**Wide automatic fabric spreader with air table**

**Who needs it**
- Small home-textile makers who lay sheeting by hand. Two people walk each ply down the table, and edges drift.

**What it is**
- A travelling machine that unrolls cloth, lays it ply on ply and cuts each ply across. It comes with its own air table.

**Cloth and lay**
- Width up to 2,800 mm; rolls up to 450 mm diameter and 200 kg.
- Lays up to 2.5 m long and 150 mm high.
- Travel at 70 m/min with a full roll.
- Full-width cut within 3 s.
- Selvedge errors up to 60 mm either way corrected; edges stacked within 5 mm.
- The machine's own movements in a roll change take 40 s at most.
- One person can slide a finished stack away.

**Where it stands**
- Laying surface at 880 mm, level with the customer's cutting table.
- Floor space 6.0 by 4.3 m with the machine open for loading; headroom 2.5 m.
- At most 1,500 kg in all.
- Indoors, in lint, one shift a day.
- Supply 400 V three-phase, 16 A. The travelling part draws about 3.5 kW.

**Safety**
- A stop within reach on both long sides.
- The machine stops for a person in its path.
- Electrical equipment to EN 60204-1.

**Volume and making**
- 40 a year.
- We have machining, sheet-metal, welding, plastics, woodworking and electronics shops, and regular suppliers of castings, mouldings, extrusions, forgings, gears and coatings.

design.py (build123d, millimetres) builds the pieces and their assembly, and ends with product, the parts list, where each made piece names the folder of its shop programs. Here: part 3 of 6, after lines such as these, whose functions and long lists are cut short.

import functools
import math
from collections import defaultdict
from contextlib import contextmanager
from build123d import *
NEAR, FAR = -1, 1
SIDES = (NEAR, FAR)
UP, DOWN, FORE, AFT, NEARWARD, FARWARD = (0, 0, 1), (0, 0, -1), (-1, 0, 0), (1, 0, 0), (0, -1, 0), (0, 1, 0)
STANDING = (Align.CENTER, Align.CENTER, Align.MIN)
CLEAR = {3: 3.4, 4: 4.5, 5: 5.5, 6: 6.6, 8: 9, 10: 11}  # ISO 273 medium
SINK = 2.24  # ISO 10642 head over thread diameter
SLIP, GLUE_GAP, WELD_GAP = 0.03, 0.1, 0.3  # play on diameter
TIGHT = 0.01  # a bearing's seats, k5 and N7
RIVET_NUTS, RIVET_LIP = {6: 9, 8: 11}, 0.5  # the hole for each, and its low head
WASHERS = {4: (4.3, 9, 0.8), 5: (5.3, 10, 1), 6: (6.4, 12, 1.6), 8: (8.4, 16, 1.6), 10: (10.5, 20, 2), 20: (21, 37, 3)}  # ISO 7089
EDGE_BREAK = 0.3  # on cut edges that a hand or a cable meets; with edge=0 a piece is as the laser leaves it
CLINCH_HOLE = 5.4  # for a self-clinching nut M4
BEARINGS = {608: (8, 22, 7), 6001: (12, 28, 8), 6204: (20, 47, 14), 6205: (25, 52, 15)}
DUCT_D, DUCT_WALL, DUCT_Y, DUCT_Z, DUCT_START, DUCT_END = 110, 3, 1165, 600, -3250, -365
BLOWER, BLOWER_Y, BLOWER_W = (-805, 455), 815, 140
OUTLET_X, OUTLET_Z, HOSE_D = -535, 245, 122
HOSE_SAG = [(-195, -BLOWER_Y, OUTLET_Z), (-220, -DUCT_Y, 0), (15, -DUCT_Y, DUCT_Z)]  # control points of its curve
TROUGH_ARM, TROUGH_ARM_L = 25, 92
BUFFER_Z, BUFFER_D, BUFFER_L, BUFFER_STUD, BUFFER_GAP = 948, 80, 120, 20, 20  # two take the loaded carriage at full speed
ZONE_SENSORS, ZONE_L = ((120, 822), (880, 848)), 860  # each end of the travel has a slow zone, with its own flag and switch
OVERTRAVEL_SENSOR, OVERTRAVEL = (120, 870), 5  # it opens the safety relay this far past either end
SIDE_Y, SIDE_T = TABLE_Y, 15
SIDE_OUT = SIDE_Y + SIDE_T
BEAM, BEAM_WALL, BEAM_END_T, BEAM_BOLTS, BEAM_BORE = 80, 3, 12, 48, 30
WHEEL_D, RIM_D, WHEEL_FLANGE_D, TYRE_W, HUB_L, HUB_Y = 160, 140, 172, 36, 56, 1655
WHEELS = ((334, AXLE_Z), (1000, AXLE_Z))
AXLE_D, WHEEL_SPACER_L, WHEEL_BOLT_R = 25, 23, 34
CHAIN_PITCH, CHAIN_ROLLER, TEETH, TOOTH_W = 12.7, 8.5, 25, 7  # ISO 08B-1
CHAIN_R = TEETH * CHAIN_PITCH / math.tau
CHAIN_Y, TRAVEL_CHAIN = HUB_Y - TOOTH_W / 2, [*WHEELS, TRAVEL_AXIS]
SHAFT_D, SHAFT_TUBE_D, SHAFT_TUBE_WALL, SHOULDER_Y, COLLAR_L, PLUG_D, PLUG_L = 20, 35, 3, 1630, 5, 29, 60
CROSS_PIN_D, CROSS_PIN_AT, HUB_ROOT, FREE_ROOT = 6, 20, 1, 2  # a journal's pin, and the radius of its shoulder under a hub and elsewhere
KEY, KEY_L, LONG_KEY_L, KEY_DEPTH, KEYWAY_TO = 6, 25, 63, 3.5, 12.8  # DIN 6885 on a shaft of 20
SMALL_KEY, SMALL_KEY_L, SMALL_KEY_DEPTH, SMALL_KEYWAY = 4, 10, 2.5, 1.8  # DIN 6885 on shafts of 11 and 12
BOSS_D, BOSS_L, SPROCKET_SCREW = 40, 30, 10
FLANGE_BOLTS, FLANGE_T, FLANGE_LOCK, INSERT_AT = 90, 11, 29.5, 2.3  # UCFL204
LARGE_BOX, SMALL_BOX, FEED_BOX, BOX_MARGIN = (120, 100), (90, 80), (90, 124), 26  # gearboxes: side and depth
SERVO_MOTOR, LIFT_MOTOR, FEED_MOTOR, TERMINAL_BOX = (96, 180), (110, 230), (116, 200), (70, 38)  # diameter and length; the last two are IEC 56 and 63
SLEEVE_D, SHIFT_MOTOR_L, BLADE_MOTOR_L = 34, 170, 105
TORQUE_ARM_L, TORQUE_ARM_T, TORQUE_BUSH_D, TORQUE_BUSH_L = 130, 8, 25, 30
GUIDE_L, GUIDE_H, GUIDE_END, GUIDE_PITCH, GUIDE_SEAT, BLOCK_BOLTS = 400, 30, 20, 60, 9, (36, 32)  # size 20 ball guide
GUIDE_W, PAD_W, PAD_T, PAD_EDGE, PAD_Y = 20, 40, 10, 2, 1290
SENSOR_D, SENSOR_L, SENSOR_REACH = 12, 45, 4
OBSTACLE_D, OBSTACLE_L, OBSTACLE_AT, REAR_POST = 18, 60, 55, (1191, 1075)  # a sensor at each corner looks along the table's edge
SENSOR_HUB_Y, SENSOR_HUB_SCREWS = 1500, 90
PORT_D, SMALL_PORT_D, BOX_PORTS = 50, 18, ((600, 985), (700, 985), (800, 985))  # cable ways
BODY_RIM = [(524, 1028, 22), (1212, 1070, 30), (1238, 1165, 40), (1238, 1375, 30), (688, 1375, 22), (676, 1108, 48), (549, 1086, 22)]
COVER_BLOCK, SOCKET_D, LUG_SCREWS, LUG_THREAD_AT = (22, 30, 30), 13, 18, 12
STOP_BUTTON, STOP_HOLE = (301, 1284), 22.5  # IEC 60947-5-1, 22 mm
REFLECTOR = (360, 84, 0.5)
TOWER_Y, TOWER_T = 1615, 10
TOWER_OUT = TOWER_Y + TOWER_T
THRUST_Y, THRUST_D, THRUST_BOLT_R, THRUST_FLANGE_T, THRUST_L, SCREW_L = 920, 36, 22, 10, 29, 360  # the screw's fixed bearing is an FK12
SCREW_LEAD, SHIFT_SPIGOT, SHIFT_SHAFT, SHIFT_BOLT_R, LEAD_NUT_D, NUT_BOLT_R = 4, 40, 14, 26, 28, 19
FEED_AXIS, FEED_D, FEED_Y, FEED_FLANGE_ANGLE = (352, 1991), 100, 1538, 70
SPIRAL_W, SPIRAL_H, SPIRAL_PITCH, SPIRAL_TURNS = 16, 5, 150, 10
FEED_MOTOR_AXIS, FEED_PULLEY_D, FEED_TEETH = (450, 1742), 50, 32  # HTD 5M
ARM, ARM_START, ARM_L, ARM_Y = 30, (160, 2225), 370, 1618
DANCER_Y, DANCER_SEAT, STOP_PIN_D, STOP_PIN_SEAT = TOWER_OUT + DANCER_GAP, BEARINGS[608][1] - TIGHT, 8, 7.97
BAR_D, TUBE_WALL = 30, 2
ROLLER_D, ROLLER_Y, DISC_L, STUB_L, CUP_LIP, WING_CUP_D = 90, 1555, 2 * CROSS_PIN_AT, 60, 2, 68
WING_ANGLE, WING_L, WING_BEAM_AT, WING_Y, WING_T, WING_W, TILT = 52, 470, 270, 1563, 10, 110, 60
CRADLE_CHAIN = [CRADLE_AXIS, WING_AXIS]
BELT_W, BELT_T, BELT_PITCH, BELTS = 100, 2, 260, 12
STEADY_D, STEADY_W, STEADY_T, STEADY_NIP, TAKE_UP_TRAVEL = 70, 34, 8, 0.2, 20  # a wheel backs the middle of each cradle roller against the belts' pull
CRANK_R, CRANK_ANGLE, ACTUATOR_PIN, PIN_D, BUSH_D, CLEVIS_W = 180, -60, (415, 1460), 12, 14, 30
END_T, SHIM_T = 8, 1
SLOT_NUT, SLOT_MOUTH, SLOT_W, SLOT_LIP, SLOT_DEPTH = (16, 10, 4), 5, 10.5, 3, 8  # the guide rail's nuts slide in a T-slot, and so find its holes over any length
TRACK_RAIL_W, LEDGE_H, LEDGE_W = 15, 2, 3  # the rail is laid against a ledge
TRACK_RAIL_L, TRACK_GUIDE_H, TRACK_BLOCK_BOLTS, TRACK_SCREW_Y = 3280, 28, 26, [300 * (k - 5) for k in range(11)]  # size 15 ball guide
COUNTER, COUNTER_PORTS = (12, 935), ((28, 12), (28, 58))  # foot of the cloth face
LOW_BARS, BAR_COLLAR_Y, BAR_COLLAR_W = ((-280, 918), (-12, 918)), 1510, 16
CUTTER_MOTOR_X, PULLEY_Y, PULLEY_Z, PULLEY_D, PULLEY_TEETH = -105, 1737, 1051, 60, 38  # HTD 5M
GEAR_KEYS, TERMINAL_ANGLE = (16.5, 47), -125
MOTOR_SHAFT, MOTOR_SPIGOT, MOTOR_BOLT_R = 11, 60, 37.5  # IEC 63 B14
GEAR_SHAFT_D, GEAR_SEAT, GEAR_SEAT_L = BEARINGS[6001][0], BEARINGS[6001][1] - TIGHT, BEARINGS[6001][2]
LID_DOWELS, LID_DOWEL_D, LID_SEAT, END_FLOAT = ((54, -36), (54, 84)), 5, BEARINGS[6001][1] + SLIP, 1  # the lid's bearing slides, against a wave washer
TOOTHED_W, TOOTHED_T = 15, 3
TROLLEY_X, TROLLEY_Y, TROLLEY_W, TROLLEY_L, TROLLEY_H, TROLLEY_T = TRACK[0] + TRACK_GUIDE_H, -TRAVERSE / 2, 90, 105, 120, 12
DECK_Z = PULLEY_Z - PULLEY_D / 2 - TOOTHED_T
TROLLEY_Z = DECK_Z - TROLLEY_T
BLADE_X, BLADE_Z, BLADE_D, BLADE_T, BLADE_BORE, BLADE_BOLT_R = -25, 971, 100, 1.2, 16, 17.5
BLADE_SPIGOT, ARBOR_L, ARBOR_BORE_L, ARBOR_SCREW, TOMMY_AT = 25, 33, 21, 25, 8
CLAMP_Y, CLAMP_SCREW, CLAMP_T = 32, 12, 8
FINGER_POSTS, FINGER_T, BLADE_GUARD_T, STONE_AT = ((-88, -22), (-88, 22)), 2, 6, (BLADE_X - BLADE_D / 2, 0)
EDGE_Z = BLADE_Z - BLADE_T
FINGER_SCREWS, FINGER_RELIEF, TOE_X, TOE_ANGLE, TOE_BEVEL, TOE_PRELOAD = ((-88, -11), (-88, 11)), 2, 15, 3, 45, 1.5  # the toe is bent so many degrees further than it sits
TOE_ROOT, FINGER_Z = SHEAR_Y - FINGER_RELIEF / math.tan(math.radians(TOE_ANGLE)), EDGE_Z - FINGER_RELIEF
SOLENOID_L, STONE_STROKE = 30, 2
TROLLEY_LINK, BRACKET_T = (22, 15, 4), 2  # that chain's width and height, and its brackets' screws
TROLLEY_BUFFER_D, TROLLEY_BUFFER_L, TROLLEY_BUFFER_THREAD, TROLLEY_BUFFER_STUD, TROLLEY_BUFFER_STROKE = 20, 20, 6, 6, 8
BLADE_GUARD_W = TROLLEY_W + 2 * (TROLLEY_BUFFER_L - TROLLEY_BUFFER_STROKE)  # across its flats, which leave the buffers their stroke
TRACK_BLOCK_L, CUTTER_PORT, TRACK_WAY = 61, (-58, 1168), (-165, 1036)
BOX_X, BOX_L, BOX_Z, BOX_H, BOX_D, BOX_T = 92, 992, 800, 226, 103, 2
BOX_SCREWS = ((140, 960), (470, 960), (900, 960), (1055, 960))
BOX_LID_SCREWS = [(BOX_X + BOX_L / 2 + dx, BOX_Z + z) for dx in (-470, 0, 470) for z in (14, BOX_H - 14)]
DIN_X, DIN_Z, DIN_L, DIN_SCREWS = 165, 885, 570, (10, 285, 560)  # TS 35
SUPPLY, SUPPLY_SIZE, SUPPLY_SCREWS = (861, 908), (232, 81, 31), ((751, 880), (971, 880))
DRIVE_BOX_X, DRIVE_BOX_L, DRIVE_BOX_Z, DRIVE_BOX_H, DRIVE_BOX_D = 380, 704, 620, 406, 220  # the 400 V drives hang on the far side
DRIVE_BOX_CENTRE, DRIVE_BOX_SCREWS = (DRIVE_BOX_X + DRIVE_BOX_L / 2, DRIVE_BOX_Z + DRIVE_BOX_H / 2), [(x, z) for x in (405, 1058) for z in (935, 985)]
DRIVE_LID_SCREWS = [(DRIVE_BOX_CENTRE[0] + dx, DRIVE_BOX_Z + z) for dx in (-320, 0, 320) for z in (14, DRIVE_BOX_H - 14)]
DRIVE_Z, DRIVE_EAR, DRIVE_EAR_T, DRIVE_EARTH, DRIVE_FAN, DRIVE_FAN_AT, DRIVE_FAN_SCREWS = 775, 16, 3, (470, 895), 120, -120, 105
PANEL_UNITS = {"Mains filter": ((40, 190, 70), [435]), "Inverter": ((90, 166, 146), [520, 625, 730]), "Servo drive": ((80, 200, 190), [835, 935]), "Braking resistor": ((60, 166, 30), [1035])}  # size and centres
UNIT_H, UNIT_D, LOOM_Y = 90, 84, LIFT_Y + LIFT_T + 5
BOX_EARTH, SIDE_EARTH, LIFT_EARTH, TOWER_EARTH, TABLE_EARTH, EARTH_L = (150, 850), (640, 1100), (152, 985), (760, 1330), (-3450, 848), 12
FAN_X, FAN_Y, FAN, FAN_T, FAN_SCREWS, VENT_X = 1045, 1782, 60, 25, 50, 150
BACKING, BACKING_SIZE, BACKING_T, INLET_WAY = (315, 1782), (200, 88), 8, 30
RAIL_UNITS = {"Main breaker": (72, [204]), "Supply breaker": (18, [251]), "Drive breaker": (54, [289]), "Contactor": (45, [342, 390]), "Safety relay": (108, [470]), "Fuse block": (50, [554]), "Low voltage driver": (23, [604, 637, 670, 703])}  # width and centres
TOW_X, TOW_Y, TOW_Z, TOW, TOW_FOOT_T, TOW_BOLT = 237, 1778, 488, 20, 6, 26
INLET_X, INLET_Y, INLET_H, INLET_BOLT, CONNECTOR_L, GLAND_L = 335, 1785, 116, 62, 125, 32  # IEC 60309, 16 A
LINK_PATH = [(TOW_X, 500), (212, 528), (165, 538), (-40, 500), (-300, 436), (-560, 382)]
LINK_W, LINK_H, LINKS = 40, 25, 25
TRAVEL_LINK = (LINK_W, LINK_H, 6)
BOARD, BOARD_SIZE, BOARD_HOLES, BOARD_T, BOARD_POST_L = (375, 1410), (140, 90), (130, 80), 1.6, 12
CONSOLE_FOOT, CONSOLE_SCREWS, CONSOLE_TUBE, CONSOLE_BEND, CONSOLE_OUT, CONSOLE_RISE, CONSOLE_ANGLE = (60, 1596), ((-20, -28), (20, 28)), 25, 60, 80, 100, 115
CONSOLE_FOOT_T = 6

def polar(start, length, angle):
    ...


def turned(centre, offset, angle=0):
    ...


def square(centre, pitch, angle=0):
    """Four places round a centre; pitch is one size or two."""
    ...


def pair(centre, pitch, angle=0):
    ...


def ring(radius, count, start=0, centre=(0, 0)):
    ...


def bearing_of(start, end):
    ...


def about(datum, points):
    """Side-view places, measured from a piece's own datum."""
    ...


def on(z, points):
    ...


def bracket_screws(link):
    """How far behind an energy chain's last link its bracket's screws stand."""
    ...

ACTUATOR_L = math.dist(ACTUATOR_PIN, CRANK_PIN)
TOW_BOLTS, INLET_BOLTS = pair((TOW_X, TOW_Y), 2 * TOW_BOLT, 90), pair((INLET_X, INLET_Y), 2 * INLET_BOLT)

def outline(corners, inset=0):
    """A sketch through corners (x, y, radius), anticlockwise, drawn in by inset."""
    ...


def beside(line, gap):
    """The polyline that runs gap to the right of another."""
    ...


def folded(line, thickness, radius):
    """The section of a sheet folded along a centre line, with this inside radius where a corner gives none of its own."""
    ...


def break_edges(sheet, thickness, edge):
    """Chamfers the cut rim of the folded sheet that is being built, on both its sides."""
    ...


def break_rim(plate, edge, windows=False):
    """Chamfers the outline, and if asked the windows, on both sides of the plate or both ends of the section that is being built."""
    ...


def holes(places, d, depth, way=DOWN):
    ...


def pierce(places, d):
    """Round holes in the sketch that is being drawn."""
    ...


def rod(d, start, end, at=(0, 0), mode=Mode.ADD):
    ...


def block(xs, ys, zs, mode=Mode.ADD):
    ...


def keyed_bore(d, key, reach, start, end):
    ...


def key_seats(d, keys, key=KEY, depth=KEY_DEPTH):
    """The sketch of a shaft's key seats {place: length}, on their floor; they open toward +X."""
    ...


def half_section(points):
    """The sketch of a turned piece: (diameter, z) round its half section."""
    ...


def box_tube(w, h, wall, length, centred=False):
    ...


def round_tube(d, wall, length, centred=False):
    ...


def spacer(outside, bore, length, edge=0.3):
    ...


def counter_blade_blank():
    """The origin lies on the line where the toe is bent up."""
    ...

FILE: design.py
def make_counter_blade():  # its arm trails through the cut, clear of the blade; the sprung toe rises to touch the edge at the shear point alone
    with BuildPart() as finger:
        side_view = folded(beside([(-BLADE_D, 0), (0, 0), polar((0, 0), BLADE_D, TOE_ANGLE)], FINGER_T / 2), FINGER_T, 4 * FINGER_T)
        extrude(Plane.YZ * side_view, amount=BLADE_D / 2, both=True)
        block((-2 * BLADE_D, -BLADE_D / 2), (-BLADE_D, BLADE_D), (-FINGER_T, 0))
        extrude(counter_blade_blank(), amount=3 * FINGER_T, both=True, mode=Mode.INTERSECT)
        with BuildSketch(Plane.XZ.rotated((TOE_ANGLE, 0, 0)).offset(TOE_ROOT)):
            Polygon((0, 0), (0, -FINGER_T), (FINGER_T / math.tan(math.radians(TOE_BEVEL)), -FINGER_T), align=None)
        extrude(amount=-BLADE_D, mode=Mode.SUBTRACT)
    return finger.part


def make_blade_guard():  # it rings the edge but for the cloth's way in
    here, edge = functools.partial(about, (BLADE_X, 0)), BLADE_D / 2
    with BuildPart() as guard:
        with BuildSketch():
            Circle(edge + 10)
            Rectangle(2 * BLADE_D, BLADE_GUARD_W, mode=Mode.INTERSECT)
            add(outline(here([(-97, -31, 5), (-60, -31, 5), (-60, 31, 5), (-97, 31, 5)])))
            Circle(edge + 3, mode=Mode.SUBTRACT)
            with Locations((COUNTER[0] - 8 - BLADE_X, 0)):
                Rectangle(BLADE_D, 2 * BLADE_D, align=(Align.MIN, Align.CENTER), mode=Mode.SUBTRACT)
            pierce(here([STONE_AT]), 14)
            pierce(here(FINGER_POSTS + FINGER_SCREWS), 4)
        extrude(amount=BLADE_GUARD_T)
    return guard.part


def make_counter_blade_post():
    return spacer(12, CLEAR[4], TROLLEY_Z - FINGER_Z - BLADE_GUARD_T)


# Hanging box, drive box, tow arm, console arm and board

def box_section(depth, height):
    mid, lip = BOX_T / 2, 24
    return folded([(mid - depth, lip), (mid - depth, mid), (-mid, mid), (-mid, height - mid), (mid - depth, height - mid), (mid - depth, height - lip)], BOX_T, BOX_T)


def make_hanging_box(edge=EDGE_BREAK):
    back = lambda points: [(0, z - BOX_Z, x - BOX_X) for x, z in points]
    floor = lambda points: [(SIDE_OUT - y, 0, x - BOX_X) for x, y in points]
    with BuildPart() as box:
        extrude(box_section(BOX_D, BOX_H), amount=BOX_L, dir=UP)
        break_edges(box, BOX_T, edge)
        holes(back(BOX_PORTS + WHEELS), PORT_D, BOX_T, FORE)
        holes(back(BOX_SCREWS), CLEAR[6], BOX_T, FORE)
        holes(back([*[(DIN_X + x, DIN_Z) for x in DIN_SCREWS], *SUPPLY_SCREWS, BOX_EARTH]), CLINCH_HOLE, BOX_T, FORE)
        holes([(-BOX_D, y, z) for _, y, z in back(BOX_LID_SCREWS)], CLINCH_HOLE, BOX_T, AFT)
        holes(back([*ZONE_SENSORS, OVERTRAVEL_SENSOR]), SENSOR_D + 0.5, BOX_T, FORE)
        holes(floor(TOW_BOLTS + INLET_BOLTS), CLEAR[6], BOX_T, FARWARD)
        holes(floor([(INLET_X, INLET_Y)]), INLET_WAY, BOX_T, FARWARD)
        holes(floor(square((FAN_X, FAN_Y), FAN_SCREWS)), CLEAR[4], BOX_T, FARWARD)
        with BuildSketch(Plane.XZ):  # the fan's inlet and outlet
            for x, count in ((FAN_X, 5), (VENT_X, 9)):
                with Locations((SIDE_OUT - FAN_Y, x - BOX_X)), GridLocations(1, 8.5, 1, count):
                    SlotOverall(54, 6)
        extrude(amount=-BOX_T, mode=Mode.SUBTRACT)
        if edge:
            chamfer([e for wire in box.faces().sort_by(Axis.Y)[0].inner_wires() for e in wire.edges() if not e.is_closed], edge)
    return box.part


def make_backing_plate():  # it stiffens the box's floor over tow arm and inlet
    here = lambda points: [(x, -y) for x, y in about(BACKING, points)]
    with BuildPart() as plate:
        with BuildSketch():
            RectangleRounded(*BACKING_SIZE, 5)
            pierce(here(TOW_BOLTS + INLET_BOLTS), 6)
            pierce(here([(INLET_X, INLET_Y)]), INLET_WAY + 10)
        extrude(amount=BACKING_T)
    return plate.part


def make_box_lid(edge=EDGE_BREAK):
    mid, knee, rise = BOX_T / 2, BODY_RIM[0][0] - BOX_X, 30
    with BuildPart() as lid:
        extrude(folded([(-mid - 1, 0), (-mid - 1, -BOX_D - mid), (BOX_L + mid + 1, -BOX_D - mid), (BOX_L + mid + 1, 0)], BOX_T, 1), amount=BOX_H + rise, dir=UP)
        with BuildSketch(Plane.XZ):
            Polygon((-10, BOX_H), (knee, BOX_H), (BOX_L - 20, BOX_H + rise), (-10, BOX_H + rise), align=None)
            with Locations(*about((BOX_X, BOX_Z), BOX_LID_SCREWS)):
                Circle(CLEAR[4] / 2)
        extrude(amount=BOX_D + BOX_T, mode=Mode.SUBTRACT)
        break_edges(lid, BOX_T, edge)
    return lid.part


def panel_unit_screws():
    return [p for (_, height, _), centres in PANEL_UNITS.values() for x in centres for p in pair((x, DRIVE_Z), height + DRIVE_EAR, 90)]


def make_drive_box(edge=EDGE_BREAK):
    wall = lambda points, depth=0: [(-depth, z - DRIVE_BOX_Z, DRIVE_BOX_X + DRIVE_BOX_L - x) for x, z in points]
    with BuildPart() as box:
        extrude(box_section(DRIVE_BOX_D, DRIVE_BOX_H), amount=DRIVE_BOX_L, dir=UP)
        break_edges(box, BOX_T, edge)
        holes(wall([*BOX_PORTS, WHEELS[1]]), PORT_D, BOX_T, FORE)
        holes(wall(DRIVE_BOX_SCREWS), CLEAR[6], BOX_T, FORE)
        holes(wall([*panel_unit_screws(), DRIVE_EARTH]), CLINCH_HOLE, BOX_T, FORE)
        holes(wall(DRIVE_LID_SCREWS, DRIVE_BOX_D), CLINCH_HOLE, BOX_T, AFT)
    return box.part


def make_drive_box_end(edge=EDGE_BREAK):  # the fan blows in low at the front; turned over, it lets the air out high at the rear
    with BuildPart() as end:
        with BuildSketch():
            RectangleRounded(DRIVE_BOX_D - 2 * BOX_T - WELD_GAP, DRIVE_BOX_H - 2 * BOX_T, BOX_T + 1)
            pierce(square((0, DRIVE_FAN_AT), DRIVE_FAN_SCREWS), CLEAR[4])
            with Locations((0, DRIVE_FAN_AT)), GridLocations(1, 8.5, 1, 11):
                SlotOverall(DRIVE_FAN_SCREWS, 6, mode=Mode.SUBTRACT)
        extrude(amount=BOX_T)
        break_rim(end, edge, windows=True)
    return end.part


def make_drive_box_lid(edge=EDGE_BREAK):
    with BuildPart() as lid:
        with BuildSketch():
            RectangleRounded(DRIVE_BOX_L, DRIVE_BOX_H, 5)
            pierce(about(DRIVE_BOX_CENTRE, DRIVE_LID_SCREWS), CLEAR[4])
        extrude(amount=BOX_T)
        break_rim(lid, edge)
    return lid.part


def make_tow_arm():
    with BuildPart() as arm:
        add(box_tube(TOW, TOW, TUBE_WALL, BOX_Z - TOW_FOOT_T - TOW_Z))
        holes([(0, -TOW / 2, LINK_PATH[0][1] - TOW_Z)], CLEAR[6], TOW, FARWARD)
    return arm.part


def make_tow_foot():
    with BuildPart() as foot:
        with BuildSketch():
            RectangleRounded(32, 2 * TOW_BOLT + 20, 4)
            pierce(pair((0, 0), 2 * TOW_BOLT, 90), CLEAR[6])
        extrude(amount=TOW_FOOT_T)
    return foot.part


def make_console_foot():
    with BuildPart() as foot:
        with BuildSketch():
            RectangleRounded(66, 82, 6)
            pierce(CONSOLE_SCREWS, CLEAR[8])
            pierce([(0, 0)], SMALL_PORT_D)
        extrude(amount=CONSOLE_FOOT_T)
    return foot.part


def make_console_arm():
    with BuildPart() as arm:
        with BuildLine(Plane.XZ):
            FilletPolyline((0, 0), (0, CONSOLE_OUT + CONSOLE_BEND), (CONSOLE_BEND + CONSOLE_RISE, CONSOLE_OUT + CONSOLE_BEND), radius=CONSOLE_BEND)
        with BuildSketch():
            Circle(CONSOLE_TUBE / 2)
            Circle(CONSOLE_TUBE / 2 - TUBE_WALL, mode=Mode.SUBTRACT)
        sweep()
    return arm.part


def make_controller_board():
    with BuildPart() as board:
        with BuildSketch():
            Rectangle(*BOARD_SIZE)
            pierce(square((0, 0), BOARD_HOLES), 3.2)
        extrude(amount=BOARD_T)
    return board.part


# Bought parts, drawn simply to their catalogue sizes

HEADS = {3: (5.5, 2.5), 4: (7, 3), 5: (8.5, 4), 6: (10, 5), 8: (13, 6), 10: (16, 8)}  # ISO 4762: head, key
BUTTON_HEADS = {4: 7.6, 5: 9.5, 6: 10.5, 8: 14, 10: 17.5}  # ISO 7380
NUTS = {12: (18, 6), 16: (24, 8), 18: (24, 4), 20: (30, 18)}  # thin, ISO 4035; M18 is a sensor's, M20 is ISO 4032
NYLOC_NUTS = {6: (10, 5.2, 7), 8: (13, 6.8, 9.2), 10: (16, 8.4, 11.4)}  # ISO 7040


def make_screw(kind, d, length):
    tip = [(0, -length), (d - 1, -length), (d, 0.5 - length)]
    if kind == "Cap":
        top, head = d, [(d, 0), (HEADS[d][0], 0), (HEADS[d][0], 0.9 * d), (HEADS[d][0] - 0.17 * d, d)]
    elif kind == "Button":
        top, head = 0.55 * d, [(d, 0), (BUTTON_HEADS[d], 0), (BUTTON_HEADS[d], 0.08 * d), (0.9 * BUTTON_HEADS[d], 0.22 * d), (0.72 * d, 0.55 * d)]
    elif kind == "Sunk":
        top, head = 0, [(d, (1 - SINK) * d / 2), (SINK * d, 0)]
    elif kind == "Set":
        top, head = 0, [(d, 0)]
    else:
        tip = [(0, -length), (0.2 * d, -length), (d, 0.8 * d - length)]
        top, head = 0.83 * d, [(d, 0), (1.9 * d, 0), (1.9 * d, 0.48 * d), (1.27 * d, 0.83 * d)]
    with BuildPart() as screw:
        revolve(half_section([*tip, *head, (0, top)]), Axis.Z)
        with BuildSketch(Plane.XY.offset(top)):
            RegularPolygon((HEADS[d][1] if kind == "Cap" else 0.5 * d if kind == "Set" else 0.6 * d) / 2, 6, major_radius=False)
        extrude(amount=-(0.55 if kind == "Cap" else 0.38) * d, mode=Mode.SUBTRACT)
    return screw.part


def make_nut(d):
    with BuildPart() as nut:
        with BuildSketch():
            RegularPolygon(NUTS[d][0] / 2, 6, major_radius=False)
            pierce([(0, 0)], d)
        extrude(amount=NUTS[d][1])
    return nut.part


def make_nyloc_nut(d):
    flats, body, height = NYLOC_NUTS[d]
    with BuildPart() as nut:
        with BuildSketch():
            RegularPolygon(flats / 2, 6, major_radius=False)
        extrude(amount=body)
        rod(0.94 * flats, 0, height)
        Hole(d / 2)
    return nut.part


def make_clinch_nut_m4():
    with BuildPart() as nut:
        revolve(half_section([(4, -0.9), (CLINCH_HOLE, -0.9), (CLINCH_HOLE, 0), (7.9, 0), (7.9, 2), (4, 2)]), Axis.Z)
    return nut.part


def rivet_nut(d):
    body = RIVET_NUTS[d]
    with BuildPart() as nut:
        revolve(half_section([(d, -2 * d - 1), (body, -2 * d - 1), (body, 0), (body + 2, 0), (body + 2, RIVET_LIP), (d, RIVET_LIP)]), Axis.Z)
    return nut.part


def make_rivet_nut_m6():
    return rivet_nut(6)


def make_rivet_nut_m8():
    return rivet_nut(8)


def make_earth_stud():
    with BuildPart() as post:
        rod(4, -5, EARTH_L)
        rod(10, 0, 2)
        with BuildSketch(Plane.XY.offset(2)):
            RegularPolygon(3.5, 6, major_radius=False)
        extrude(amount=6.4)
    return post.part


def make_washer(d):
    bore, outside, thickness = WASHERS[d]
    return round_tube(outside, (outside - bore) / 2, thickness)


def make_wave_washer():
    return round_tube(27.5, 2.75, END_FLOAT)


def make_torque_bush():
    outside = TORQUE_BUSH_D + 0.04
    with BuildPart() as bush:
        revolve(half_section([(10.2, 0), (16, 0), (16, 3), (outside, 3), (outside, TORQUE_BUSH_L - 3), (16, TORQUE_BUSH_L - 3), (16, TORQUE_BUSH_L), (10.2, TORQUE_BUSH_L)]), Axis.Z)
    return bush.part


def make_bar_collar():
    with BuildPart() as collar:
        add(round_tube(45, (45 - BAR_D) / 2, BAR_COLLAR_W))
        with BuildSketch(Plane((0, 21, BAR_COLLAR_W / 2), z_dir=FARWARD)):
            RegularPolygon(5, 6, major_radius=False)
        extrude(amount=8)
    return collar.part


def make_crank_bush():  # ISO 3547
    return round_tube(BUSH_D + 0.04, 1, WING_T)


def make_slide_pad():
    with BuildPart() as pad:
        block((0, (ROLLER_D - BEAM) / 2), (-35, 35), (-BELT_W / 2, BELT_W / 2))
        chamfer(pad.edges().group_by(Axis.X)[-1].filter_by(Axis.Z), 2)
    return pad.part


def make_ball_stud():
    with BuildPart() as post:
        with BuildSketch():
            RegularPolygon(4, 6, major_radius=False)
        extrude(amount=3)
        rod(5, -8, 14)
        with Locations((0, 0, 14)):
            Sphere(4)
    return post.part


def make_ball_socket():
    outside = SOCKET_D - GLUE_GAP
    with BuildPart() as socket:
        revolve(half_section([(10, 4), (outside, 4), (outside, 22), (8.4, 22), (8.4, 12.9), (6.4, 11.6), (6.4, 9)]), Axis.Z)
    return socket.part


def make_pin_clip():
    with BuildPart() as clip:
        add(round_tube(18.5, 4.75, 1.1))
        block((0, 10), (-3.8, 3.8), (0, 1.1), Mode.SUBTRACT)
    return clip.part


def make_dowel(d, length):
    with BuildPart() as pin:
        rod(d + TIGHT, 0, length)
        chamfer(pin.edges().filter_by(GeomType.CIRCLE), d / 10)
    return pin.part


def make_stop_pin():
    return make_dowel(STOP_PIN_D, 22)


def make_spring_pin(d, length):  # ISO 8752, as it sits in its hole
    with BuildPart() as pin:
        add(round_tube(d, d / 5, length, True))
        block((0, d), (-0.3, 0.3), (-length, length), Mode.SUBTRACT)
    return pin.part


def ease_bore(d, start, end):
    """Chamfers both mouths of a bore, to clear the radius at a shaft's shoulder."""
    with Locations(Plane((0, 0, start), z_dir=UP), Plane((0, 0, end), z_dir=DOWN)):
        Cone(d / 2 + HUB_ROOT, d / 2, HUB_ROOT, align=STANDING, mode=Mode.SUBTRACT)


def make_bearing_ring(number, which):  # the balls aren't drawn
    bore, outside, width = BEARINGS[number]
    split_d = bore + 0.32 * (outside - bore)
    if which == "outer":
        return round_tube(outside, (outside - split_d - 0.5) / 2, width)
    with BuildPart() as race:
        add(round_tube(split_d, (split_d - bore) / 2, width))
        if bore >= SHAFT_D:
            ease_bore(bore, 0, width)
    return race.part


def parallel_key(size, length):
    with BuildPart() as key:
        with BuildSketch(Plane.YZ):
            SlotOverall(length, size, rotation=90)
        extrude(amount=size)
    return key.part


def make_key():
    return parallel_key(KEY, KEY_L)


def make_long_key():
    return parallel_key(KEY, LONG_KEY_L)


def make_small_key():
    return parallel_key(SMALL_KEY, SMALL_KEY_L)


def make_levelling_foot():
    with BuildPart() as foot:
        revolve(half_section([(0, 0), (64, 0), (64, 5), (26, 14), (16, 14), (16, 140), (0, 140)]), Axis.Z)
    return foot.part


def tube_cap(size):
    with BuildPart() as cap:
        with BuildSketch():
            RectangleRounded(size, size, 3)
        extrude(amount=4)
        with BuildSketch():
            RectangleRounded(size - 2 * TUBE_WALL, size - 2 * TUBE_WALL, 1.5)
        extrude(amount=-12)
    return cap.part


def make_trough_cap():
    return tube_cap(TROUGH_ARM)


def make_arm_cap():
    return tube_cap(ARM)


def make_star_knob():
    with BuildPart() as knob:
        with BuildSketch(Plane.XY.offset(10)):
            Circle(16)
            pierce(ring(18, 6), 10)
        extrude(amount=11)
        rod(14, 0, 10)
        rod(6, -30, 0)
    return knob.part


def make_buffer():
    with BuildPart() as buffer:
        rod(BUFFER_D, 0, BUFFER_L)
        fillet(buffer.edges().sort_by(Axis.Z)[-1], 8)
        rod(10, -BUFFER_STUD, 0)
    return buffer.part


def make_trolley_buffer():
    with BuildPart() as buffer:
        rod(TROLLEY_BUFFER_D, 0, TROLLEY_BUFFER_L)
        rod(TROLLEY_BUFFER_THREAD, -TROLLEY_BUFFER_STUD, 0)
    return buffer.part


def make_duct_cap():
    with BuildPart() as cap:
        rod(DUCT_D + 8, -4, 40)
        rod(DUCT_D + GLUE_GAP, 0, 40, mode=Mode.SUBTRACT)
    return cap.part


def make_duct_socket():
    with BuildPart() as socket:
        add(round_tube(DUCT_D + 8, 4 - GLUE_GAP / 2, 130))
        add(round_tube(DUCT_D + 20, 8, 18))
        with Locations(*[(0, 0, z) for z in (48, 84, 120)]):
            add(round_tube(DUCT_D + 13, 4, 6))
    return socket.part


def make_hose():
    """Its origin lies on the blower's outlet."""
    *sag, end = [Vector(p) - (OUTLET_X, -BLOWER_Y, OUTLET_Z) for p in [*HOSE_SAG, (DUCT_END + 5, -DUCT_Y, DUCT_Z)]]
    with BuildPart() as hose:
        with BuildLine():
            Line((10, 0), (70, 0))
            Bezier((70, 0), *sag, end)
            Line(end, end - (60, 0, 0))
        with BuildSketch(Plane.YZ.offset(10)):
            Circle(HOSE_D / 2)
            Circle(DUCT_D / 2, mode=Mode.SUBTRACT)
        sweep()
    return hose.part


def make_hose_clip():
    with BuildPart() as clip:
        add(round_tube(HOSE_D + 2, 1, 12))
        block((HOSE_D / 2 + 0.3, HOSE_D / 2 + 11), (-12, 12), (0, 12))
    return clip.part


def make_blower():
    half, mouth = BLOWER_W / 2, (OUTLET_X - BLOWER[0], OUTLET_Z - BLOWER[1])
    scroll = [(-278, -280, 270), (mouth[0], -280, 5), (mouth[0], -130, 5), (mouth[0] - 18, -130, 5), (mouth[0] - 18, 255, 245), (-278, 255, 260)]
    with BuildPart() as blower:
        extrude(outline(scroll), amount=half, both=True)
        block((mouth[0] - 6, mouth[0]), (mouth[1] - 95, mouth[1] + 100), (-half - 22, half + 22))
        with Locations(Plane((*mouth, 0), z_dir=AFT)):
            Cylinder(DUCT_D / 2, 65, align=STANDING)
        rod(230, half, half + 4)
        rod(176, -half - 290, -half)
        block((-120, 120), (-92, -86), (-half - 230, -half))
        block((-45, 45), (80, 135), (-half - 170, -half - 80))
        for x, z in square((0, -half - 115), (210, 190)):
            block((x - 15, x + 15), (-BLOWER[1], -90), (z - 15, z + 15))
            block((x - 15, x + 15), (-BLOWER[1], 10 - BLOWER[1]), (z, 0))
        extrude(outline(scroll, 2), amount=half - 2, both=True, mode=Mode.SUBTRACT)
        holes([(mouth[0] + 65, mouth[1], 0)], DUCT_D - 4, 75, FORE)
        with BuildSketch(Plane.XY.offset(half + 4)):
            with GridLocations(14, 1, 11, 1):
                Rectangle(9, 170)
            Circle(85, mode=Mode.INTERSECT)
        extrude(amount=-6, mode=Mode.SUBTRACT)
        block((-205, mouth[0] - 6), (-168, -164), (half, half + 1.5))  # the casing's seam
        for p in ((-190, -55), (-70, -150), (105, -150)):
            rod(9, half, half + 3, p)
        with BuildSketch(Plane.YZ.offset(mouth[0])):
            with Locations((mouth[1], 0)), GridLocations(80, BLOWER_W + 24, 3, 2):
                RegularPolygon(6.5, 6, major_radius=False)
        extrude(amount=6)
        for p in ring(103, 6):
            rod(13, half + 4, half + 9, p)
        rod(24.2, -half - 120, 2 - half, mode=Mode.SUBTRACT)
    return blower.part


def make_impeller():
    half = BLOWER_W / 2
    with BuildPart() as impeller:
        rod(24, -half - 119.8, -30)
        rod(420, 12 - half, 15 - half)
        with Locations((0, 0, 15 - half)), PolarLocations(150, 10):
            Box(115, 2, BLOWER_W - 30, rotation=(0, 0, 25), align=STANDING)
    return impeller.part


def gearmotor(box, motor, terminal_box=False):
    """An angle gearbox with its face on z = 0, and its motor, with encoder and any brake, toward +X."""
    (size, depth), (motor_d, motor_l) = box, motor
    with BuildPart() as case:
        with BuildSketch():
            RectangleRounded(size, size, 10)
        extrude(amount=depth)
        with Locations(Plane((size / 2, 0, depth / 2 + 2), z_dir=AFT)):
            Cylinder(motor_d / 2 - 10, motor_l, align=STANDING)
            with Locations((0, 0, 15)):
                Cylinder(motor_d / 2, motor_l - 45, align=STANDING)
        if terminal_box:
            with BuildSketch(Plane((size / 2 + TERMINAL_BOX[0], 0, depth / 2 + 2), z_dir=FARWARD)):
                RectangleRounded(TERMINAL_BOX[0], TERMINAL_BOX[0], 7)
            extrude(amount=motor_d / 2 + TERMINAL_BOX[1])
        rod(SLEEVE_D + 0.2, 0, depth, mode=Mode.SUBTRACT)
        rod(SLEEVE_D + 20.2, 19.9, depth - 19.9, mode=Mode.SUBTRACT)
        holes(on(0, square((0, 0), size - BOX_MARGIN)), 8, 18, UP)
    return case.part


def gearbox_output(box, reach=0):
    """The output wheel on its hollow shaft, or with reach on a solid one."""
    with BuildPart() as output:
        rod(SLEEVE_D, 0.5, box[1])
        rod(SLEEVE_D + 20, 20, box[1] - 20)
        if reach:
            rod(SHAFT_D + 6, BOSS_L - reach, 0.5)
            rod(SHAFT_D, -reach, 0)
            extrude(key_seats(SHAFT_D, {BOSS_L / 2 - reach: KEY_L}), amount=KEY_DEPTH, dir=AFT, mode=Mode.SUBTRACT)
        else:
            keyed_bore(SHAFT_D, KEY, KEYWAY_TO, 0, box[1])
    return output.part


def make_travel_gearmotor():
    return gearmotor(LARGE_BOX, SERVO_MOTOR)


def make_travel_output():
    return gearbox_output(LARGE_BOX)


def make_cradle_gearmotor():
    return gearmotor(LARGE_BOX, SERVO_MOTOR)


def make_cradle_output():
    return gearbox_output(LARGE_BOX)


def make_lift_gearmotor():
    return gearmotor(SMALL_BOX, LIFT_MOTOR, True)


def make_lift_output():
    return gearbox_output(SMALL_BOX)


def make_feed_gearmotor():
    return gearmotor(FEED_BOX, FEED_MOTOR, True)


def make_feed_output():
    return gearbox_output(FEED_BOX, TOWER_OUT - FEED_Y - COLLAR_L)


def planetary_motor(d, length, spigot, shaft, bolt_r, bolt):
    """Its face lies on z = 0 and its shaft points to +Z."""
    with BuildPart() as motor:
        rod(d, -0.4 * length, 0)
        rod(d - 2, -length, 0)
        rod(spigot - SLIP, 0, 2)
        rod(shaft + 0.2, -30, 2, mode=Mode.SUBTRACT)
        rod(shaft + 8.2, -30.1, -14.9, mode=Mode.SUBTRACT)
        holes(on(0, ring(bolt_r, 4, 45)), bolt, 10)
    return motor.part


def flatted_shaft(d, reach):
    with BuildPart() as shaft:
        rod(d, -30, reach)
        rod(d + 8, -30, -15)
        block((d / 2 - 1, d), (-d, d), (reach - 14, reach), Mode.SUBTRACT)
    return shaft.part


def make_shift_motor():
    return planetary_motor(62, SHIFT_MOTOR_L, SHIFT_SPIGOT, SHIFT_SHAFT, SHIFT_BOLT_R, 5)


def make_shift_shaft():
    return flatted_shaft(SHIFT_SHAFT, 38)


def make_blade_motor():
    return planetary_motor(42, BLADE_MOTOR_L, BLADE_SPIGOT, 8, BLADE_BOLT_R, 4)


def make_blade_shaft():
    return flatted_shaft(8, 30)


def make_coupling():
    with BuildPart() as coupling:
        add(round_tube(30, 10, 40))
        rod(SHIFT_SHAFT, 0, 20, mode=Mode.SUBTRACT)
        block((0, 15), (-0.5, 0.5), (0, 40), Mode.SUBTRACT)
    return coupling.part


def make_screw_bearing():
    with BuildPart() as housing:
        with BuildSketch():
            Circle(27)
            Rectangle(44, 44, rotation=45, mode=Mode.INTERSECT)
            pierce(ring(THRUST_BOLT_R, 4), CLEAR[4])
        extrude(amount=THRUST_FLANGE_T)
        rod(THRUST_D, -17, 0)
        Hole(19.2 / 2)
        rod(24.2, -12.05, 4.05, mode=Mode.SUBTRACT)
    return housing.part


def make_screw_bearing_ring():
    with BuildPart() as rings:
        rod(19, THRUST_FLANGE_T - THRUST_L, THRUST_FLANGE_T)
        rod(24, -12, 4)
        Hole(12 / 2)
    return rings.part


def make_lead_screw():
    """Its origin lies on the shoulder that its lock nut draws against the bearing."""
    thread_end, tail = -THRUST_L - 10, -THRUST_L - 29
    with BuildPart() as screw:
        revolve(half_section([(0, tail), (10, tail), (10, thread_end), (12, thread_end), (12, 0), (16, 0), (16, tail + SCREW_L - 1), (14, tail + SCREW_L), (0, tail + SCREW_L)]), Axis.Z)
    return screw.part


def make_lead_nut():
    with BuildPart() as nut:
        rod(48, 0, 10)
        rod(LEAD_NUT_D, -30, 0)
        Hole(16.2 / 2)
        holes(on(10, ring(NUT_BOLT_R, 4, 45)), CLEAR[5], 10)
    return nut.part


def make_cutter_motor():
    with BuildPart() as motor:
        revolve(half_section([(0, 2.5), (0, -170), (88, -170), (108, -165), (116, -152), (116, -112), (98, -112), (98, -16), (106, -16), (106, -9), (90, -6), (90, 0), (MOTOR_SPIGOT, 0), (MOTOR_SPIGOT, 2.5)]), Axis.Z)
        with Locations((0, 0, -64)), PolarLocations(53, 28):
            Box(10, 3, 96)
        with BuildSketch(Plane.XY.offset(-100)):
            with Locations(polar((0, 0), 72, TERMINAL_ANGLE)):
                RectangleRounded(52, 72, 7, rotation=TERMINAL_ANGLE)
        extrude(amount=76)
        with Locations((0, 0, -170)), GridLocations(11, 1, 6, 1):
            Box(5, 56, 4, mode=Mode.SUBTRACT)
        rod(MOTOR_SHAFT + 4.2, -30, 2.5, mode=Mode.SUBTRACT)
        rod(50.2, -95.1, -29.9, mode=Mode.SUBTRACT)
        holes(on(0, ring(MOTOR_BOLT_R, 4, 45)), 5, 12)
    return motor.part


def make_cutter_rotor():
    with BuildPart() as rotor:
        rod(50, -95, -30)
        rod(MOTOR_SHAFT + 4, -30, 0)
        rod(MOTOR_SHAFT - SLIP, 0, 23)
        extrude(key_seats(MOTOR_SHAFT, {GEAR_KEYS[0]: SMALL_KEY_L}, SMALL_KEY, SMALL_KEY_DEPTH), amount=SMALL_KEY_DEPTH, dir=AFT, mode=Mode.SUBTRACT)
    return rotor.part


def clevis(x, way):
    """A fork round a pin at x, with its neck toward way."""
    block(sorted((x - 14 * way, x + 45 * way)), (-14, 14), (-CLEVIS_W / 2, CLEVIS_W / 2))
    block(sorted((x - 14 * way, x + 40 * way)), (-14, 14), (-WING_T / 2 - 0.5, WING_T / 2 + 0.5), Mode.SUBTRACT)
    rod(PIN_D, -CLEVIS_W, CLEVIS_W, (x, 0), Mode.SUBTRACT)


def make_tilt_actuator():
    with BuildPart() as case:
        clevis(0, 1)
        block((45, 95), (-95, 28), (-32, 32))
        with Locations(Plane((95, 0, 0), z_dir=AFT)):
            Cylinder(25, 222, align=STANDING)
        with Locations(Plane((95, -62, 0), z_dir=AFT)):
            Cylinder(30, 120, align=STANDING)
        holes([(317, 0, 0)], 30.2, 260, FORE)
    return case.part


def make_actuator_rod():
    with BuildPart() as piston:
        clevis(ACTUATOR_L, -1)
        with Locations(Plane((ACTUATOR_L - 45, 0, 0), z_dir=FORE)):
            Cylinder(15, 260, align=STANDING)
    return piston.part


def make_flange_housing():
    with BuildPart() as housing:
        with BuildSketch():
            add(outline([(-80, 0, 13), (0, -33, 30), (80, 0, 13), (0, 33, 30)]))
            pierce(pair((0, 0), FLANGE_BOLTS), 12)
        extrude(amount=FLANGE_T)
        rod(58, 0, 25.5)
        Hole(29.2 / 2)
        rod(36.2, 7.9, 22.1, mode=Mode.SUBTRACT)
    return housing.part


def make_flange_insert():
    with BuildPart() as insert:
        rod(29, INSERT_AT, INSERT_AT + 31)
        rod(36, 8, 22)
        Hole(SHAFT_D / 2)
        holes([(0, 0, FLANGE_LOCK)], 5, SHAFT_D, AFT)
    return insert.part


def guide_section(width, height, play=0):
    """A ball guide's rail across X, with a groove in each flank."""
    with BuildSketch(Plane.YZ) as section:
        Rectangle(width + 2 * play, height + play, align=(Align.CENTER, Align.MIN))
        with Locations(*pair((0, 0.6 * height), width + 2 * play)):
            Rectangle(4, 4 - 2 * play, mode=Mode.SUBTRACT)
    return section.sketch


def guide_rail(width, height, length, screw):
    places = range(GUIDE_END, length, GUIDE_PITCH)
    with BuildPart() as rail:
        extrude(guide_section(width, height), amount=length, dir=AFT)
        holes([(x, 0, height) for x in places], CLEAR[screw], height)
        holes([(x, 0, height) for x in places], HEADS[screw][0] + 1, height - GUIDE_SEAT)
    return rail.part


def guide_block(size, rail, bolts, screw):
    length, width, height = size
    with BuildPart() as runner:
        block((-length / 2, length / 2), (-width / 2, width / 2), (4.5, height))
        extrude(guide_section(*rail, 0.05), amount=length, both=True, mode=Mode.SUBTRACT)
        holes(on(height, square((0, 0), bolts)), screw, 8)
    return runner.part


def make_guide_rail():
    return guide_rail(GUIDE_W, 17.5, GUIDE_L, 5)


def make_guide_block():
    return guide_block((77, 44, GUIDE_H), (GUIDE_W, 17.5), BLOCK_BOLTS, 5)


def make_track_rail():
    return guide_rail(TRACK_RAIL_W, 15, TRACK_RAIL_L, 4)


def make_slot_nut():
    with BuildPart() as nut:
        with BuildSketch():
            RectangleRounded(*SLOT_NUT[:2], 1)
            pierce([(0, 0)], 4)
        extrude(amount=SLOT_NUT[2])
    return nut.part


def make_track_block():
    return guide_block((TRACK_BLOCK_L, 34, TRACK_GUIDE_H), (TRACK_RAIL_W, 15), TRACK_BLOCK_BOLTS, 4)

@functools.cache
def sprocket_outline():
    """With a gap on +X."""
    seat = CHAIN_ROLLER / 2 + 0.1
    with BuildSketch() as teeth:
        Circle(CHAIN_R + 4.5)
        with PolarLocations(CHAIN_R, TEETH):
            add(outline([(-2 * seat, 0, seat), (8, -(8 + 2 * seat) * math.tan(math.pi / 6), 0), (8, (8 + 2 * seat) * math.tan(math.pi / 6), 0)]), mode=Mode.SUBTRACT)
    return teeth.sketch


def make_drive_sprocket():
    with BuildPart() as sprocket:
        rod(BOSS_D, 0, BOSS_L)
        extrude(Plane.XY.offset(HUB_Y - SHOULDER_Y) * sprocket_outline(), amount=TOOTH_W, dir=DOWN)
        keyed_bore(SHAFT_D, KEY, KEYWAY_TO, 0, BOSS_L)
        ease_bore(SHAFT_D, 0, BOSS_L)
        holes([(BOSS_D / 2, 0, SPROCKET_SCREW)], 5, 10, FORE)
    return sprocket.part


def make_wheel_sprocket():
    with BuildPart() as sprocket:
        extrude(sprocket_outline(), amount=TOOTH_W, dir=UP)
        Hole(45 / 2)
        holes(on(TOOTH_W, ring(WHEEL_BOLT_R, 3)), CLEAR[6], TOOTH_W)
    return sprocket.part


def chain_rollers(centres):
    """The rollers of a chain that runs anticlockwise round equal sprockets."""
    legs = list(zip(centres, centres[1:] + centres[:1]))
    length = sum(math.dist(*leg) for leg in legs) + math.tau * CHAIN_R
    step, run, rollers = length / round(length / CHAIN_PITCH), 1, []
    for leg, following in zip(legs, legs[1:] + legs[:1]):
        heading, straight = bearing_of(*leg), math.dist(*leg)
        wrap = math.radians((bearing_of(*following) - heading) % 360) * CHAIN_R
        while run < straight + wrap:
            rollers.append(turned(leg[0], (run, -CHAIN_R), heading) if run < straight else polar(leg[1], CHAIN_R, heading - 90 + math.degrees((run - straight) / CHAIN_R)))
            run += step
        run -= straight + wrap
    return rollers


def sprocket_angle(centres, centre):
    """The way that one of a sprocket's gaps must face to take the chain."""
    return bearing_of(centre, min(chain_rollers(centres), key=lambda p: round(math.dist(p, centre), 3)))


def band(centres, inner, outer):
    """The sketch of a closed band round equal wheels."""
    with BuildSketch() as loop:
        for radius, mode in ((outer, Mode.ADD), (inner, Mode.SUBTRACT)):
            with BuildLine(mode=Mode.PRIVATE) as edge:
                for k, centre in enumerate(centres):
                    come, go = bearing_of(centres[k - 1], centre) - 90, bearing_of(centre, centres[(k + 1) % len(centres)]) - 90
                    Line(polar(centres[k - 1], radius, come), polar(centre, radius, come))
                    CenterArc(centre, radius, come, (go - come) % 360)
            make_face(edge.edges(), mode=mode)
    return loop.sketch


def roller_chain(centres):
    centres, inside = about(centres[0], centres), 7.75 / 2
    with BuildPart() as chain:
        for side in SIDES:
            extrude(Plane.XY.offset(side * inside) * band(centres, CHAIN_R - 5.9, CHAIN_R + 5.9), amount=1.6, dir=(0, 0, side))
        with Locations(*chain_rollers(centres)):
            Cylinder(CHAIN_ROLLER / 2, 2 * inside)
    return chain.part


def make_travel_chain():
    return roller_chain(TRAVEL_CHAIN)


def make_cradle_chain():
    return roller_chain(CRADLE_CHAIN)


def make_chain_rider():
    bore = SHAFT_D + GLUE_GAP
    with BuildPart() as rider:
        revolve(half_section([(bore, 0), (44, 0), (44, TOOTH_W), (38, TOOTH_W), (38, 14), (bore, 14)]), Axis.Z)
    return rider.part


def make_belt_clamp():
    with BuildPart() as clamp:
        Box(2 * CLAMP_SCREW + 12, 25, CLAMP_T, align=STANDING)
        Box(TOOTHED_W + 1, 25, TOOTHED_T, align=STANDING, mode=Mode.SUBTRACT)
        holes([(-TOOTHED_W / 2, 5 * k, TOOTHED_T) for k in range(-2, 3)], 3.1, TOOTHED_W, AFT)
        holes(on(CLAMP_T, pair((0, 0), 2 * CLAMP_SCREW)), CLEAR[4], CLAMP_T)
    return clamp.part


def belt(span, wheel_d, thickness, width):  # a closed band without teeth or ends
    with BuildPart() as loop:
        extrude(band([(0, 0), (span, 0)], wheel_d / 2, wheel_d / 2 + thickness), amount=width / 2, both=True)
    return loop.part


def make_cradle_belt():
    return belt(WING_L, ROLLER_D, BELT_T, BELT_W)


def make_feed_belt():
    return belt(math.dist(FEED_MOTOR_AXIS, FEED_AXIS), FEED_PULLEY_D, TOOTHED_T, TOOTHED_W)


def make_cutter_belt():
    return belt(2 * PULLEY_Y, PULLEY_D, TOOTHED_T, TOOTHED_W)


def toothed_wheel(d, teeth):
    """A flanged HTD 5M pulley about z = 0."""
    with BuildPart() as wheel:
        with BuildSketch():
            Circle(d / 2)
            pierce(ring(d / 2 - 0.5, teeth, 180 / teeth), 3.1)
        extrude(amount=9.5, both=True)
        rod(d + 8, 9.5, 11)
        rod(d + 8, -11, -9.5)
    return wheel.part


def make_feed_pulley():
    with BuildPart() as pulley:
        add(toothed_wheel(FEED_PULLEY_D, FEED_TEETH))
        rod(BOSS_D, -BOSS_L / 2, BOSS_L / 2)
        keyed_bore(SHAFT_D, KEY, KEYWAY_TO, -BOSS_L, BOSS_L)
        ease_bore(SHAFT_D, -BOSS_L / 2, BOSS_L / 2)
        holes([(FEED_PULLEY_D / 2, 0, 0)], 5, 15, FORE)
    return pulley.part


def make_cutter_pulley():
    with BuildPart() as pulley:
        add(toothed_wheel(PULLEY_D, PULLEY_TEETH))
        rod(17, -15, 0)
        keyed_bore(GEAR_SHAFT_D, SMALL_KEY, GEAR_SHAFT_D / 2 + SMALL_KEYWAY, -15, 11)
        holes([(PULLEY_D / 2, 0, 0)], 3, 24, FORE)
    return pulley.part


def make_idler_pulley():
    with BuildPart() as pulley:
        add(toothed_wheel(PULLEY_D, PULLEY_TEETH))
        Hole(16.2 / 2)
        rod(22.2, -7.1, 7.1, mode=Mode.SUBTRACT)
    return pulley.part


def make_idler_sleeve():
    with BuildPart() as sleeve:
        rod(16, -12, 12)
        rod(22, -7, 7)
        Hole(8.2 / 2)
    return sleeve.part


def make_steady_wheel():
    with BuildPart() as wheel:
        Cylinder(STEADY_D / 2, STEADY_W - 4)
        chamfer(wheel.edges().filter_by(GeomType.CIRCLE), 1.5)
        Hole(18.2 / 2)
        rod(26.2, -12.1, 12.1, mode=Mode.SUBTRACT)
    return wheel.part


def make_steady_sleeve():
    with BuildPart() as sleeve:
        Cylinder(18 / 2, STEADY_W)
        rod(26, -12, 12)
        Hole(10.2 / 2)
    return sleeve.part


def spiral(left):
    with BuildPart() as strip:
        with BuildLine():
            Helix(SPIRAL_PITCH, SPIRAL_PITCH / 2, FEED_D / 2, lefthand=left)
        with BuildSketch(Plane.XZ):
            with Locations((FEED_D / 2 + GLUE_GAP / 2, 0)):
                Rectangle(SPIRAL_H, SPIRAL_W, align=(Align.MIN, Align.CENTER))
        half_turn = sweep(is_frenet=True)
        with Locations(*[Location((0, 0, k * SPIRAL_PITCH / 2), (0, 0, 180 * k)) for k in range(1, 2 * SPIRAL_TURNS)]):
            add(half_turn)
    return strip.part


def make_left_spiral():
    return spiral(True)


def make_right_spiral():
    return spiral(False)


def make_blade():
    with BuildPart() as blade:
        revolve(half_section([(BLADE_BORE, -BLADE_T), (BLADE_D, -BLADE_T), (BLADE_D - 10, 0), (BLADE_BORE, 0)]), Axis.Z)
    return blade.part


def make_sharpener_solenoid():
    """Its nose screws into the trolley's deck, whose top lies on z = 0."""
    with BuildPart() as coil:
        revolve(half_section([(5.1, -TROLLEY_T), (SENSOR_D, -TROLLEY_T), (SENSOR_D, 0), (14, 0), (14, SOLENOID_L), (0, SOLENOID_L), (0, 22), (9.1, 22), (9.1, 0), (5.1, 0)]), Axis.Z)
    return coil.part


def make_sharpening_stone():
    """On the solenoid's plunger; its cone has the slope of the blade's bevel."""
    tip = EDGE_Z + STONE_STROKE - DECK_Z
    with BuildPart() as stone:
        revolve(half_section([(0, tip), (10, tip + BLADE_T), (10, tip + 12), (5, tip + 12), (5, STONE_STROKE), (9, STONE_STROKE), (9, 22), (0, 22)]), Axis.Z)
    return stone.part


@functools.cache
def barrel_sensor(d, length):
    """Its face lies on z = 0 and its lead leaves at the top."""
    with BuildPart() as sensor:
        revolve(half_section([(0, 0), (d - 1.5, 0), (d - 1.5, 2), (d, 2), (d, length - 3), (d - 4, length), (0, length)]), Axis.Z)
    return sensor.part


def make_limit_sensor():
    return barrel_sensor(SENSOR_D, SENSOR_L)


def make_zone_sensor():  # it sees the steel flags, and not the aluminium rail behind them
    return make_limit_sensor()


def make_overtravel_sensor():
    return make_limit_sensor()


def make_obstacle_sensor():
    return barrel_sensor(OBSTACLE_D, OBSTACLE_L)


def make_sensor_nut():
    return make_nut(OBSTACLE_D)


def make_dancer_sensor():
    return make_limit_sensor()


def make_photocell():
    return make_limit_sensor()


def make_edge_photocell():
    return make_limit_sensor()


def make_sensor_hub():
    with BuildPart() as hub:
        Box(SENSOR_HUB_SCREWS - 14, 30, 20, align=STANDING)
        Box(SENSOR_HUB_SCREWS + 12, 30, 4, align=STANDING)
        holes(on(4, pair((0, 0), SENSOR_HUB_SCREWS)), CLEAR[3], 4)
    return hub.part


def make_reflector():
    with BuildPart() as foil:
        Box(*REFLECTOR, align=STANDING)
    return foil.part


def cable_bush(d, wall):
    with BuildPart() as grommet:
        revolve(half_section([(d - 4, -wall), (d, -wall), (d, 0), (d + 6, 0), (d + 6, 2), (d - 2, 2), (d - 4, 1)]), Axis.Z)
    return grommet.part


def make_cable_bush():
    return cable_bush(PORT_D, TOWER_T)


def make_small_cable_bush():
    return cable_bush(SMALL_PORT_D, SIDE_T + CONSOLE_FOOT_T)


def make_grommet():
    return cable_bush(SMALL_PORT_D, END_T)


def axial_fan(size, screws):  # frame and rotor in one
    with BuildPart() as fan:
        with BuildSketch():
            RectangleRounded(size, size, 4)
            pierce([(0, 0)], 0.95 * size)
            pierce(square((0, 0), screws), 4)
            Circle(0.22 * size)
        extrude(amount=FAN_T)
        with Locations((0, 0, FAN_T / 2)), PolarLocations(size / 3, 7):
            Box(0.295 * size, 1, 16, rotation=(35, 0, 0))
    return fan.part


def make_box_fan():
    return axial_fan(FAN, FAN_SCREWS)


def make_drive_box_fan():
    return axial_fan(DRIVE_FAN, DRIVE_FAN_SCREWS)


def make_stop_button():
    with BuildPart() as button:
        revolve(half_section([(0, -48), (22, -48), (22, 2), (29, 2), (29, 14), (40, 16), (40, 25), (32, 30), (0, 32)]), Axis.Z)
    return button.part


def make_stop_collar():
    return round_tube(60, (60 - STOP_HOLE) / 2, 2)


def make_stop_nut():
    return round_tube(30, 4, 8)


def make_board_post():
    with BuildPart() as post:
        with BuildSketch():
            RegularPolygon(5.5 / 2, 6, major_radius=False)
        extrude(amount=BOARD_POST_L)
        rod(3, -6, 0)
        holes([(0, 0, BOARD_POST_L)], 3, 8)
    return post.part


def make_mounting_rail():  # TS 35 x 7.5
    with BuildPart() as rail:
        block((0, DIN_L), (-13.5, 13.5), (0, 7.5))
        block((0, DIN_L), (-17.5, 17.5), (6.5, 7.5))
        block((0, DIN_L), (-12.5, 12.5), (1, 7.5), Mode.SUBTRACT)
        holes([(x, 0, 1) for x in DIN_SCREWS], CLEAR[4], 1)
    return rail.part


def make_rail_unit(name):
    """Modular switchgear that clips onto the mounting rail; all are drawn as high and deep as the largest"""
    half = RAIL_UNITS[name][0] / 2
    with BuildPart() as unit:
        block((-half, half), (-UNIT_H / 2, UNIT_H / 2), (3, UNIT_D - 20))
        block((-half, half), (-UNIT_H / 4, UNIT_H / 4), (3, UNIT_D))
        block((-half, half), (-16.8, 16.8), (3, 7.5), Mode.SUBTRACT)
        block((-half, half), (-17.5, 17.5), (6.5, 7.5), Mode.SUBTRACT)
    return unit.part


def make_panel_unit(name):
    """A unit that is screwed to the back of the drive box by two ears."""
    width, height, depth = PANEL_UNITS[name][0]
    with BuildPart() as unit:
        Box(width, height, depth, align=STANDING)
        chamfer(unit.edges().group_by(Axis.Z)[-1], 3)
        Box(width, height + 2 * DRIVE_EAR, DRIVE_EAR_T, align=STANDING)
        holes(on(DRIVE_EAR_T, pair((0, 0), height + DRIVE_EAR, 90)), CLEAR[4], DRIVE_EAR_T)
    return unit.part


def make_power_supply():
    length, height, depth = SUPPLY_SIZE
    with BuildPart() as unit:
        Box(length - 24, height, depth, align=STANDING)
        Box(length, height, DRIVE_EAR_T, align=STANDING)
        holes(on(DRIVE_EAR_T, about(SUPPLY, SUPPLY_SCREWS)), CLEAR[4], DRIVE_EAR_T)
    return unit.part


def make_power_inlet():
    with BuildPart() as inlet:
        with BuildSketch():
            RectangleRounded(2 * INLET_BOLT + 20, 76, 8)
            pierce(pair((0, 0), 2 * INLET_BOLT), CLEAR[6])
        extrude(amount=-TOW_FOOT_T)
        with BuildSketch():
            RectangleRounded(2 * INLET_BOLT - 16, 76, 22)
        extrude(amount=-INLET_H)
        fillet(inlet.edges().group_by(Axis.Z)[0], 5)
        with Locations(Plane((8, -20, -INLET_H + 42), z_dir=NEARWARD)):
            Cylinder(46, 36, align=STANDING)
            Cylinder(39, 42, align=STANDING)
        rod(56, -INLET_H - 10, 40 - INLET_H, mode=Mode.SUBTRACT)
        rod(73, -INLET_H - 10, -INLET_H, mode=Mode.SUBTRACT)
    return inlet.part


def make_power_connector():
    with BuildPart() as connector:
        revolve(half_section([(0, 38), (0, -CONNECTOR_L - 14), (36, -CONNECTOR_L - 14), (36, -CONNECTOR_L), (54, -CONNECTOR_L), (62, -62), (68, -60), (72, 0), (56, 0), (56, 38)]), Axis.Z)
    return connector.part


def make_connector_gland():
    with BuildPart() as gland:
        revolve(half_section([(36, 0), (36, -15), (13, -15), (13, -GLAND_L), (44, -GLAND_L), (54, 8 - GLAND_L), (54, 0)]), Axis.Z)
    return gland.part


def link_pins():
    path = Edge.make_spline([Vector(p) for p in LINK_PATH])
    return [tuple(path @ (k / LINKS))[:2] for k in range(LINKS + 1)]


def make_cable_chain():
    """The links that hang from the tow arm; those that roll in the trough are drawn among the cables"""
    pins = about(LINK_PATH[0], link_pins())
    links = [Location(((a[0] + b[0]) / 2, (a[1] + b[1]) / 2, 0), (0, 0, bearing_of(a, b))) for a, b in zip(pins, pins[1:])]
    with BuildPart() as chain:
        with BuildSketch(Plane.XY, Plane.XY.offset(5 - LINK_W)):
            with Locations(*pins):
                Circle(LINK_H / 2)
            with Locations(*links):
                Rectangle(22, LINK_H - 3)
            pierce(pins[1:], 9)
            pierce(pins[:1], CLEAR[6])
        extrude(amount=-5)
        with BuildSketch(Plane.XY.offset(-5)):
            with Locations(*links), GridLocations(1, LINK_H - 5, 1, 2):
                Rectangle(14, 2)
        extrude(amount=10 - LINK_W)
    return chain.part


def chain_bracket(link):
    """The end link of an energy chain, which leaves it toward +X."""
    width, height, screw = link
    with BuildPart() as bracket:
        block((-height, 0), (-width / 2, width / 2), (0, height))
        block((-height, 0), (3 - width / 2, width / 2 - 3), (0, height), Mode.SUBTRACT)
        block((-height - 6 * screw, 0), (-width / 2, width / 2), (0, BRACKET_T))
        holes([(-at, 0, BRACKET_T) for at in bracket_screws(link)], CLEAR[screw], BRACKET_T)
    return bracket.part


def make_cable_chain_anchor():
    return chain_bracket(TRAVEL_LINK)


def make_trolley_chain():  # its towed end; the rolling links are drawn among the cables
    return chain_bracket(TROLLEY_LINK)


def make_trolley_chain_anchor():
    return chain_bracket(TROLLEY_LINK)


def make_console():
    """A pendant with touch screen, stop button and twist grip; its socket ends at the origin, and the screen faces -Z."""
    with BuildPart() as console:
        extrude(outline([(-115, -25, 12), (25, -25, 12), (25, 55, 12), (-115, 120, 12)]), amount=55, both=True)
        fillet(console.faces().filter_by(Plane.XY).edges(), 6)
        block((-102, 12), (-14, 52), (-55, -53), Mode.SUBTRACT)
        rod(22, -66, -55, (-85, 78))
        rod(32, -78, -66, (-85, 78))
        block((-45, -20), (-70, -25), (-15, 15))
        with Locations(Plane((-45, -56, 0), z_dir=FORE)):
            Cylinder(16, 120, align=STANDING)
        holes([(0, 0, 0)], CONSOLE_TUBE, 60, (*polar((0, 0), -1, CONSOLE_ANGLE), 0))
    return console.part


# Assembly: where each copy stands, what it moves with, and when it goes in
# Screws in tapped metal and the axle nuts go in with medium threadlocker; through bolts have nyloc nuts.

PLACES, BODIES, JOINS, STEPS, ROLES = defaultdict(list), defaultdict(list), [], [[]], {}


def spot(origin, up=UP, right=None):
    return Location(Plane(origin, x_dir=right, z_dir=up))


def facing(way, p, y, angle=0):
    """At the side-view place p, with its Z along way * Y and its X at this angle from the table's."""
    x, z = polar((0, 0), 1, angle)
    return spot((p[0], y, p[1]), (0, way, 0), (x, 0, z))


def across(p, y=0, angle=0):
    return facing(NEAR, p, y, angle)


def outward(side, p, y, angle=0):
    return facing(side, p, side * y, angle)


def inward(side, p, y, angle=0):
    return facing(-side, p, side * y, angle)


def upright(side, p, y, thickness, angle=0):
    """A plate drawn in the side view, from y outward."""
    return across(p, max(side * y, side * (y + thickness)), angle)
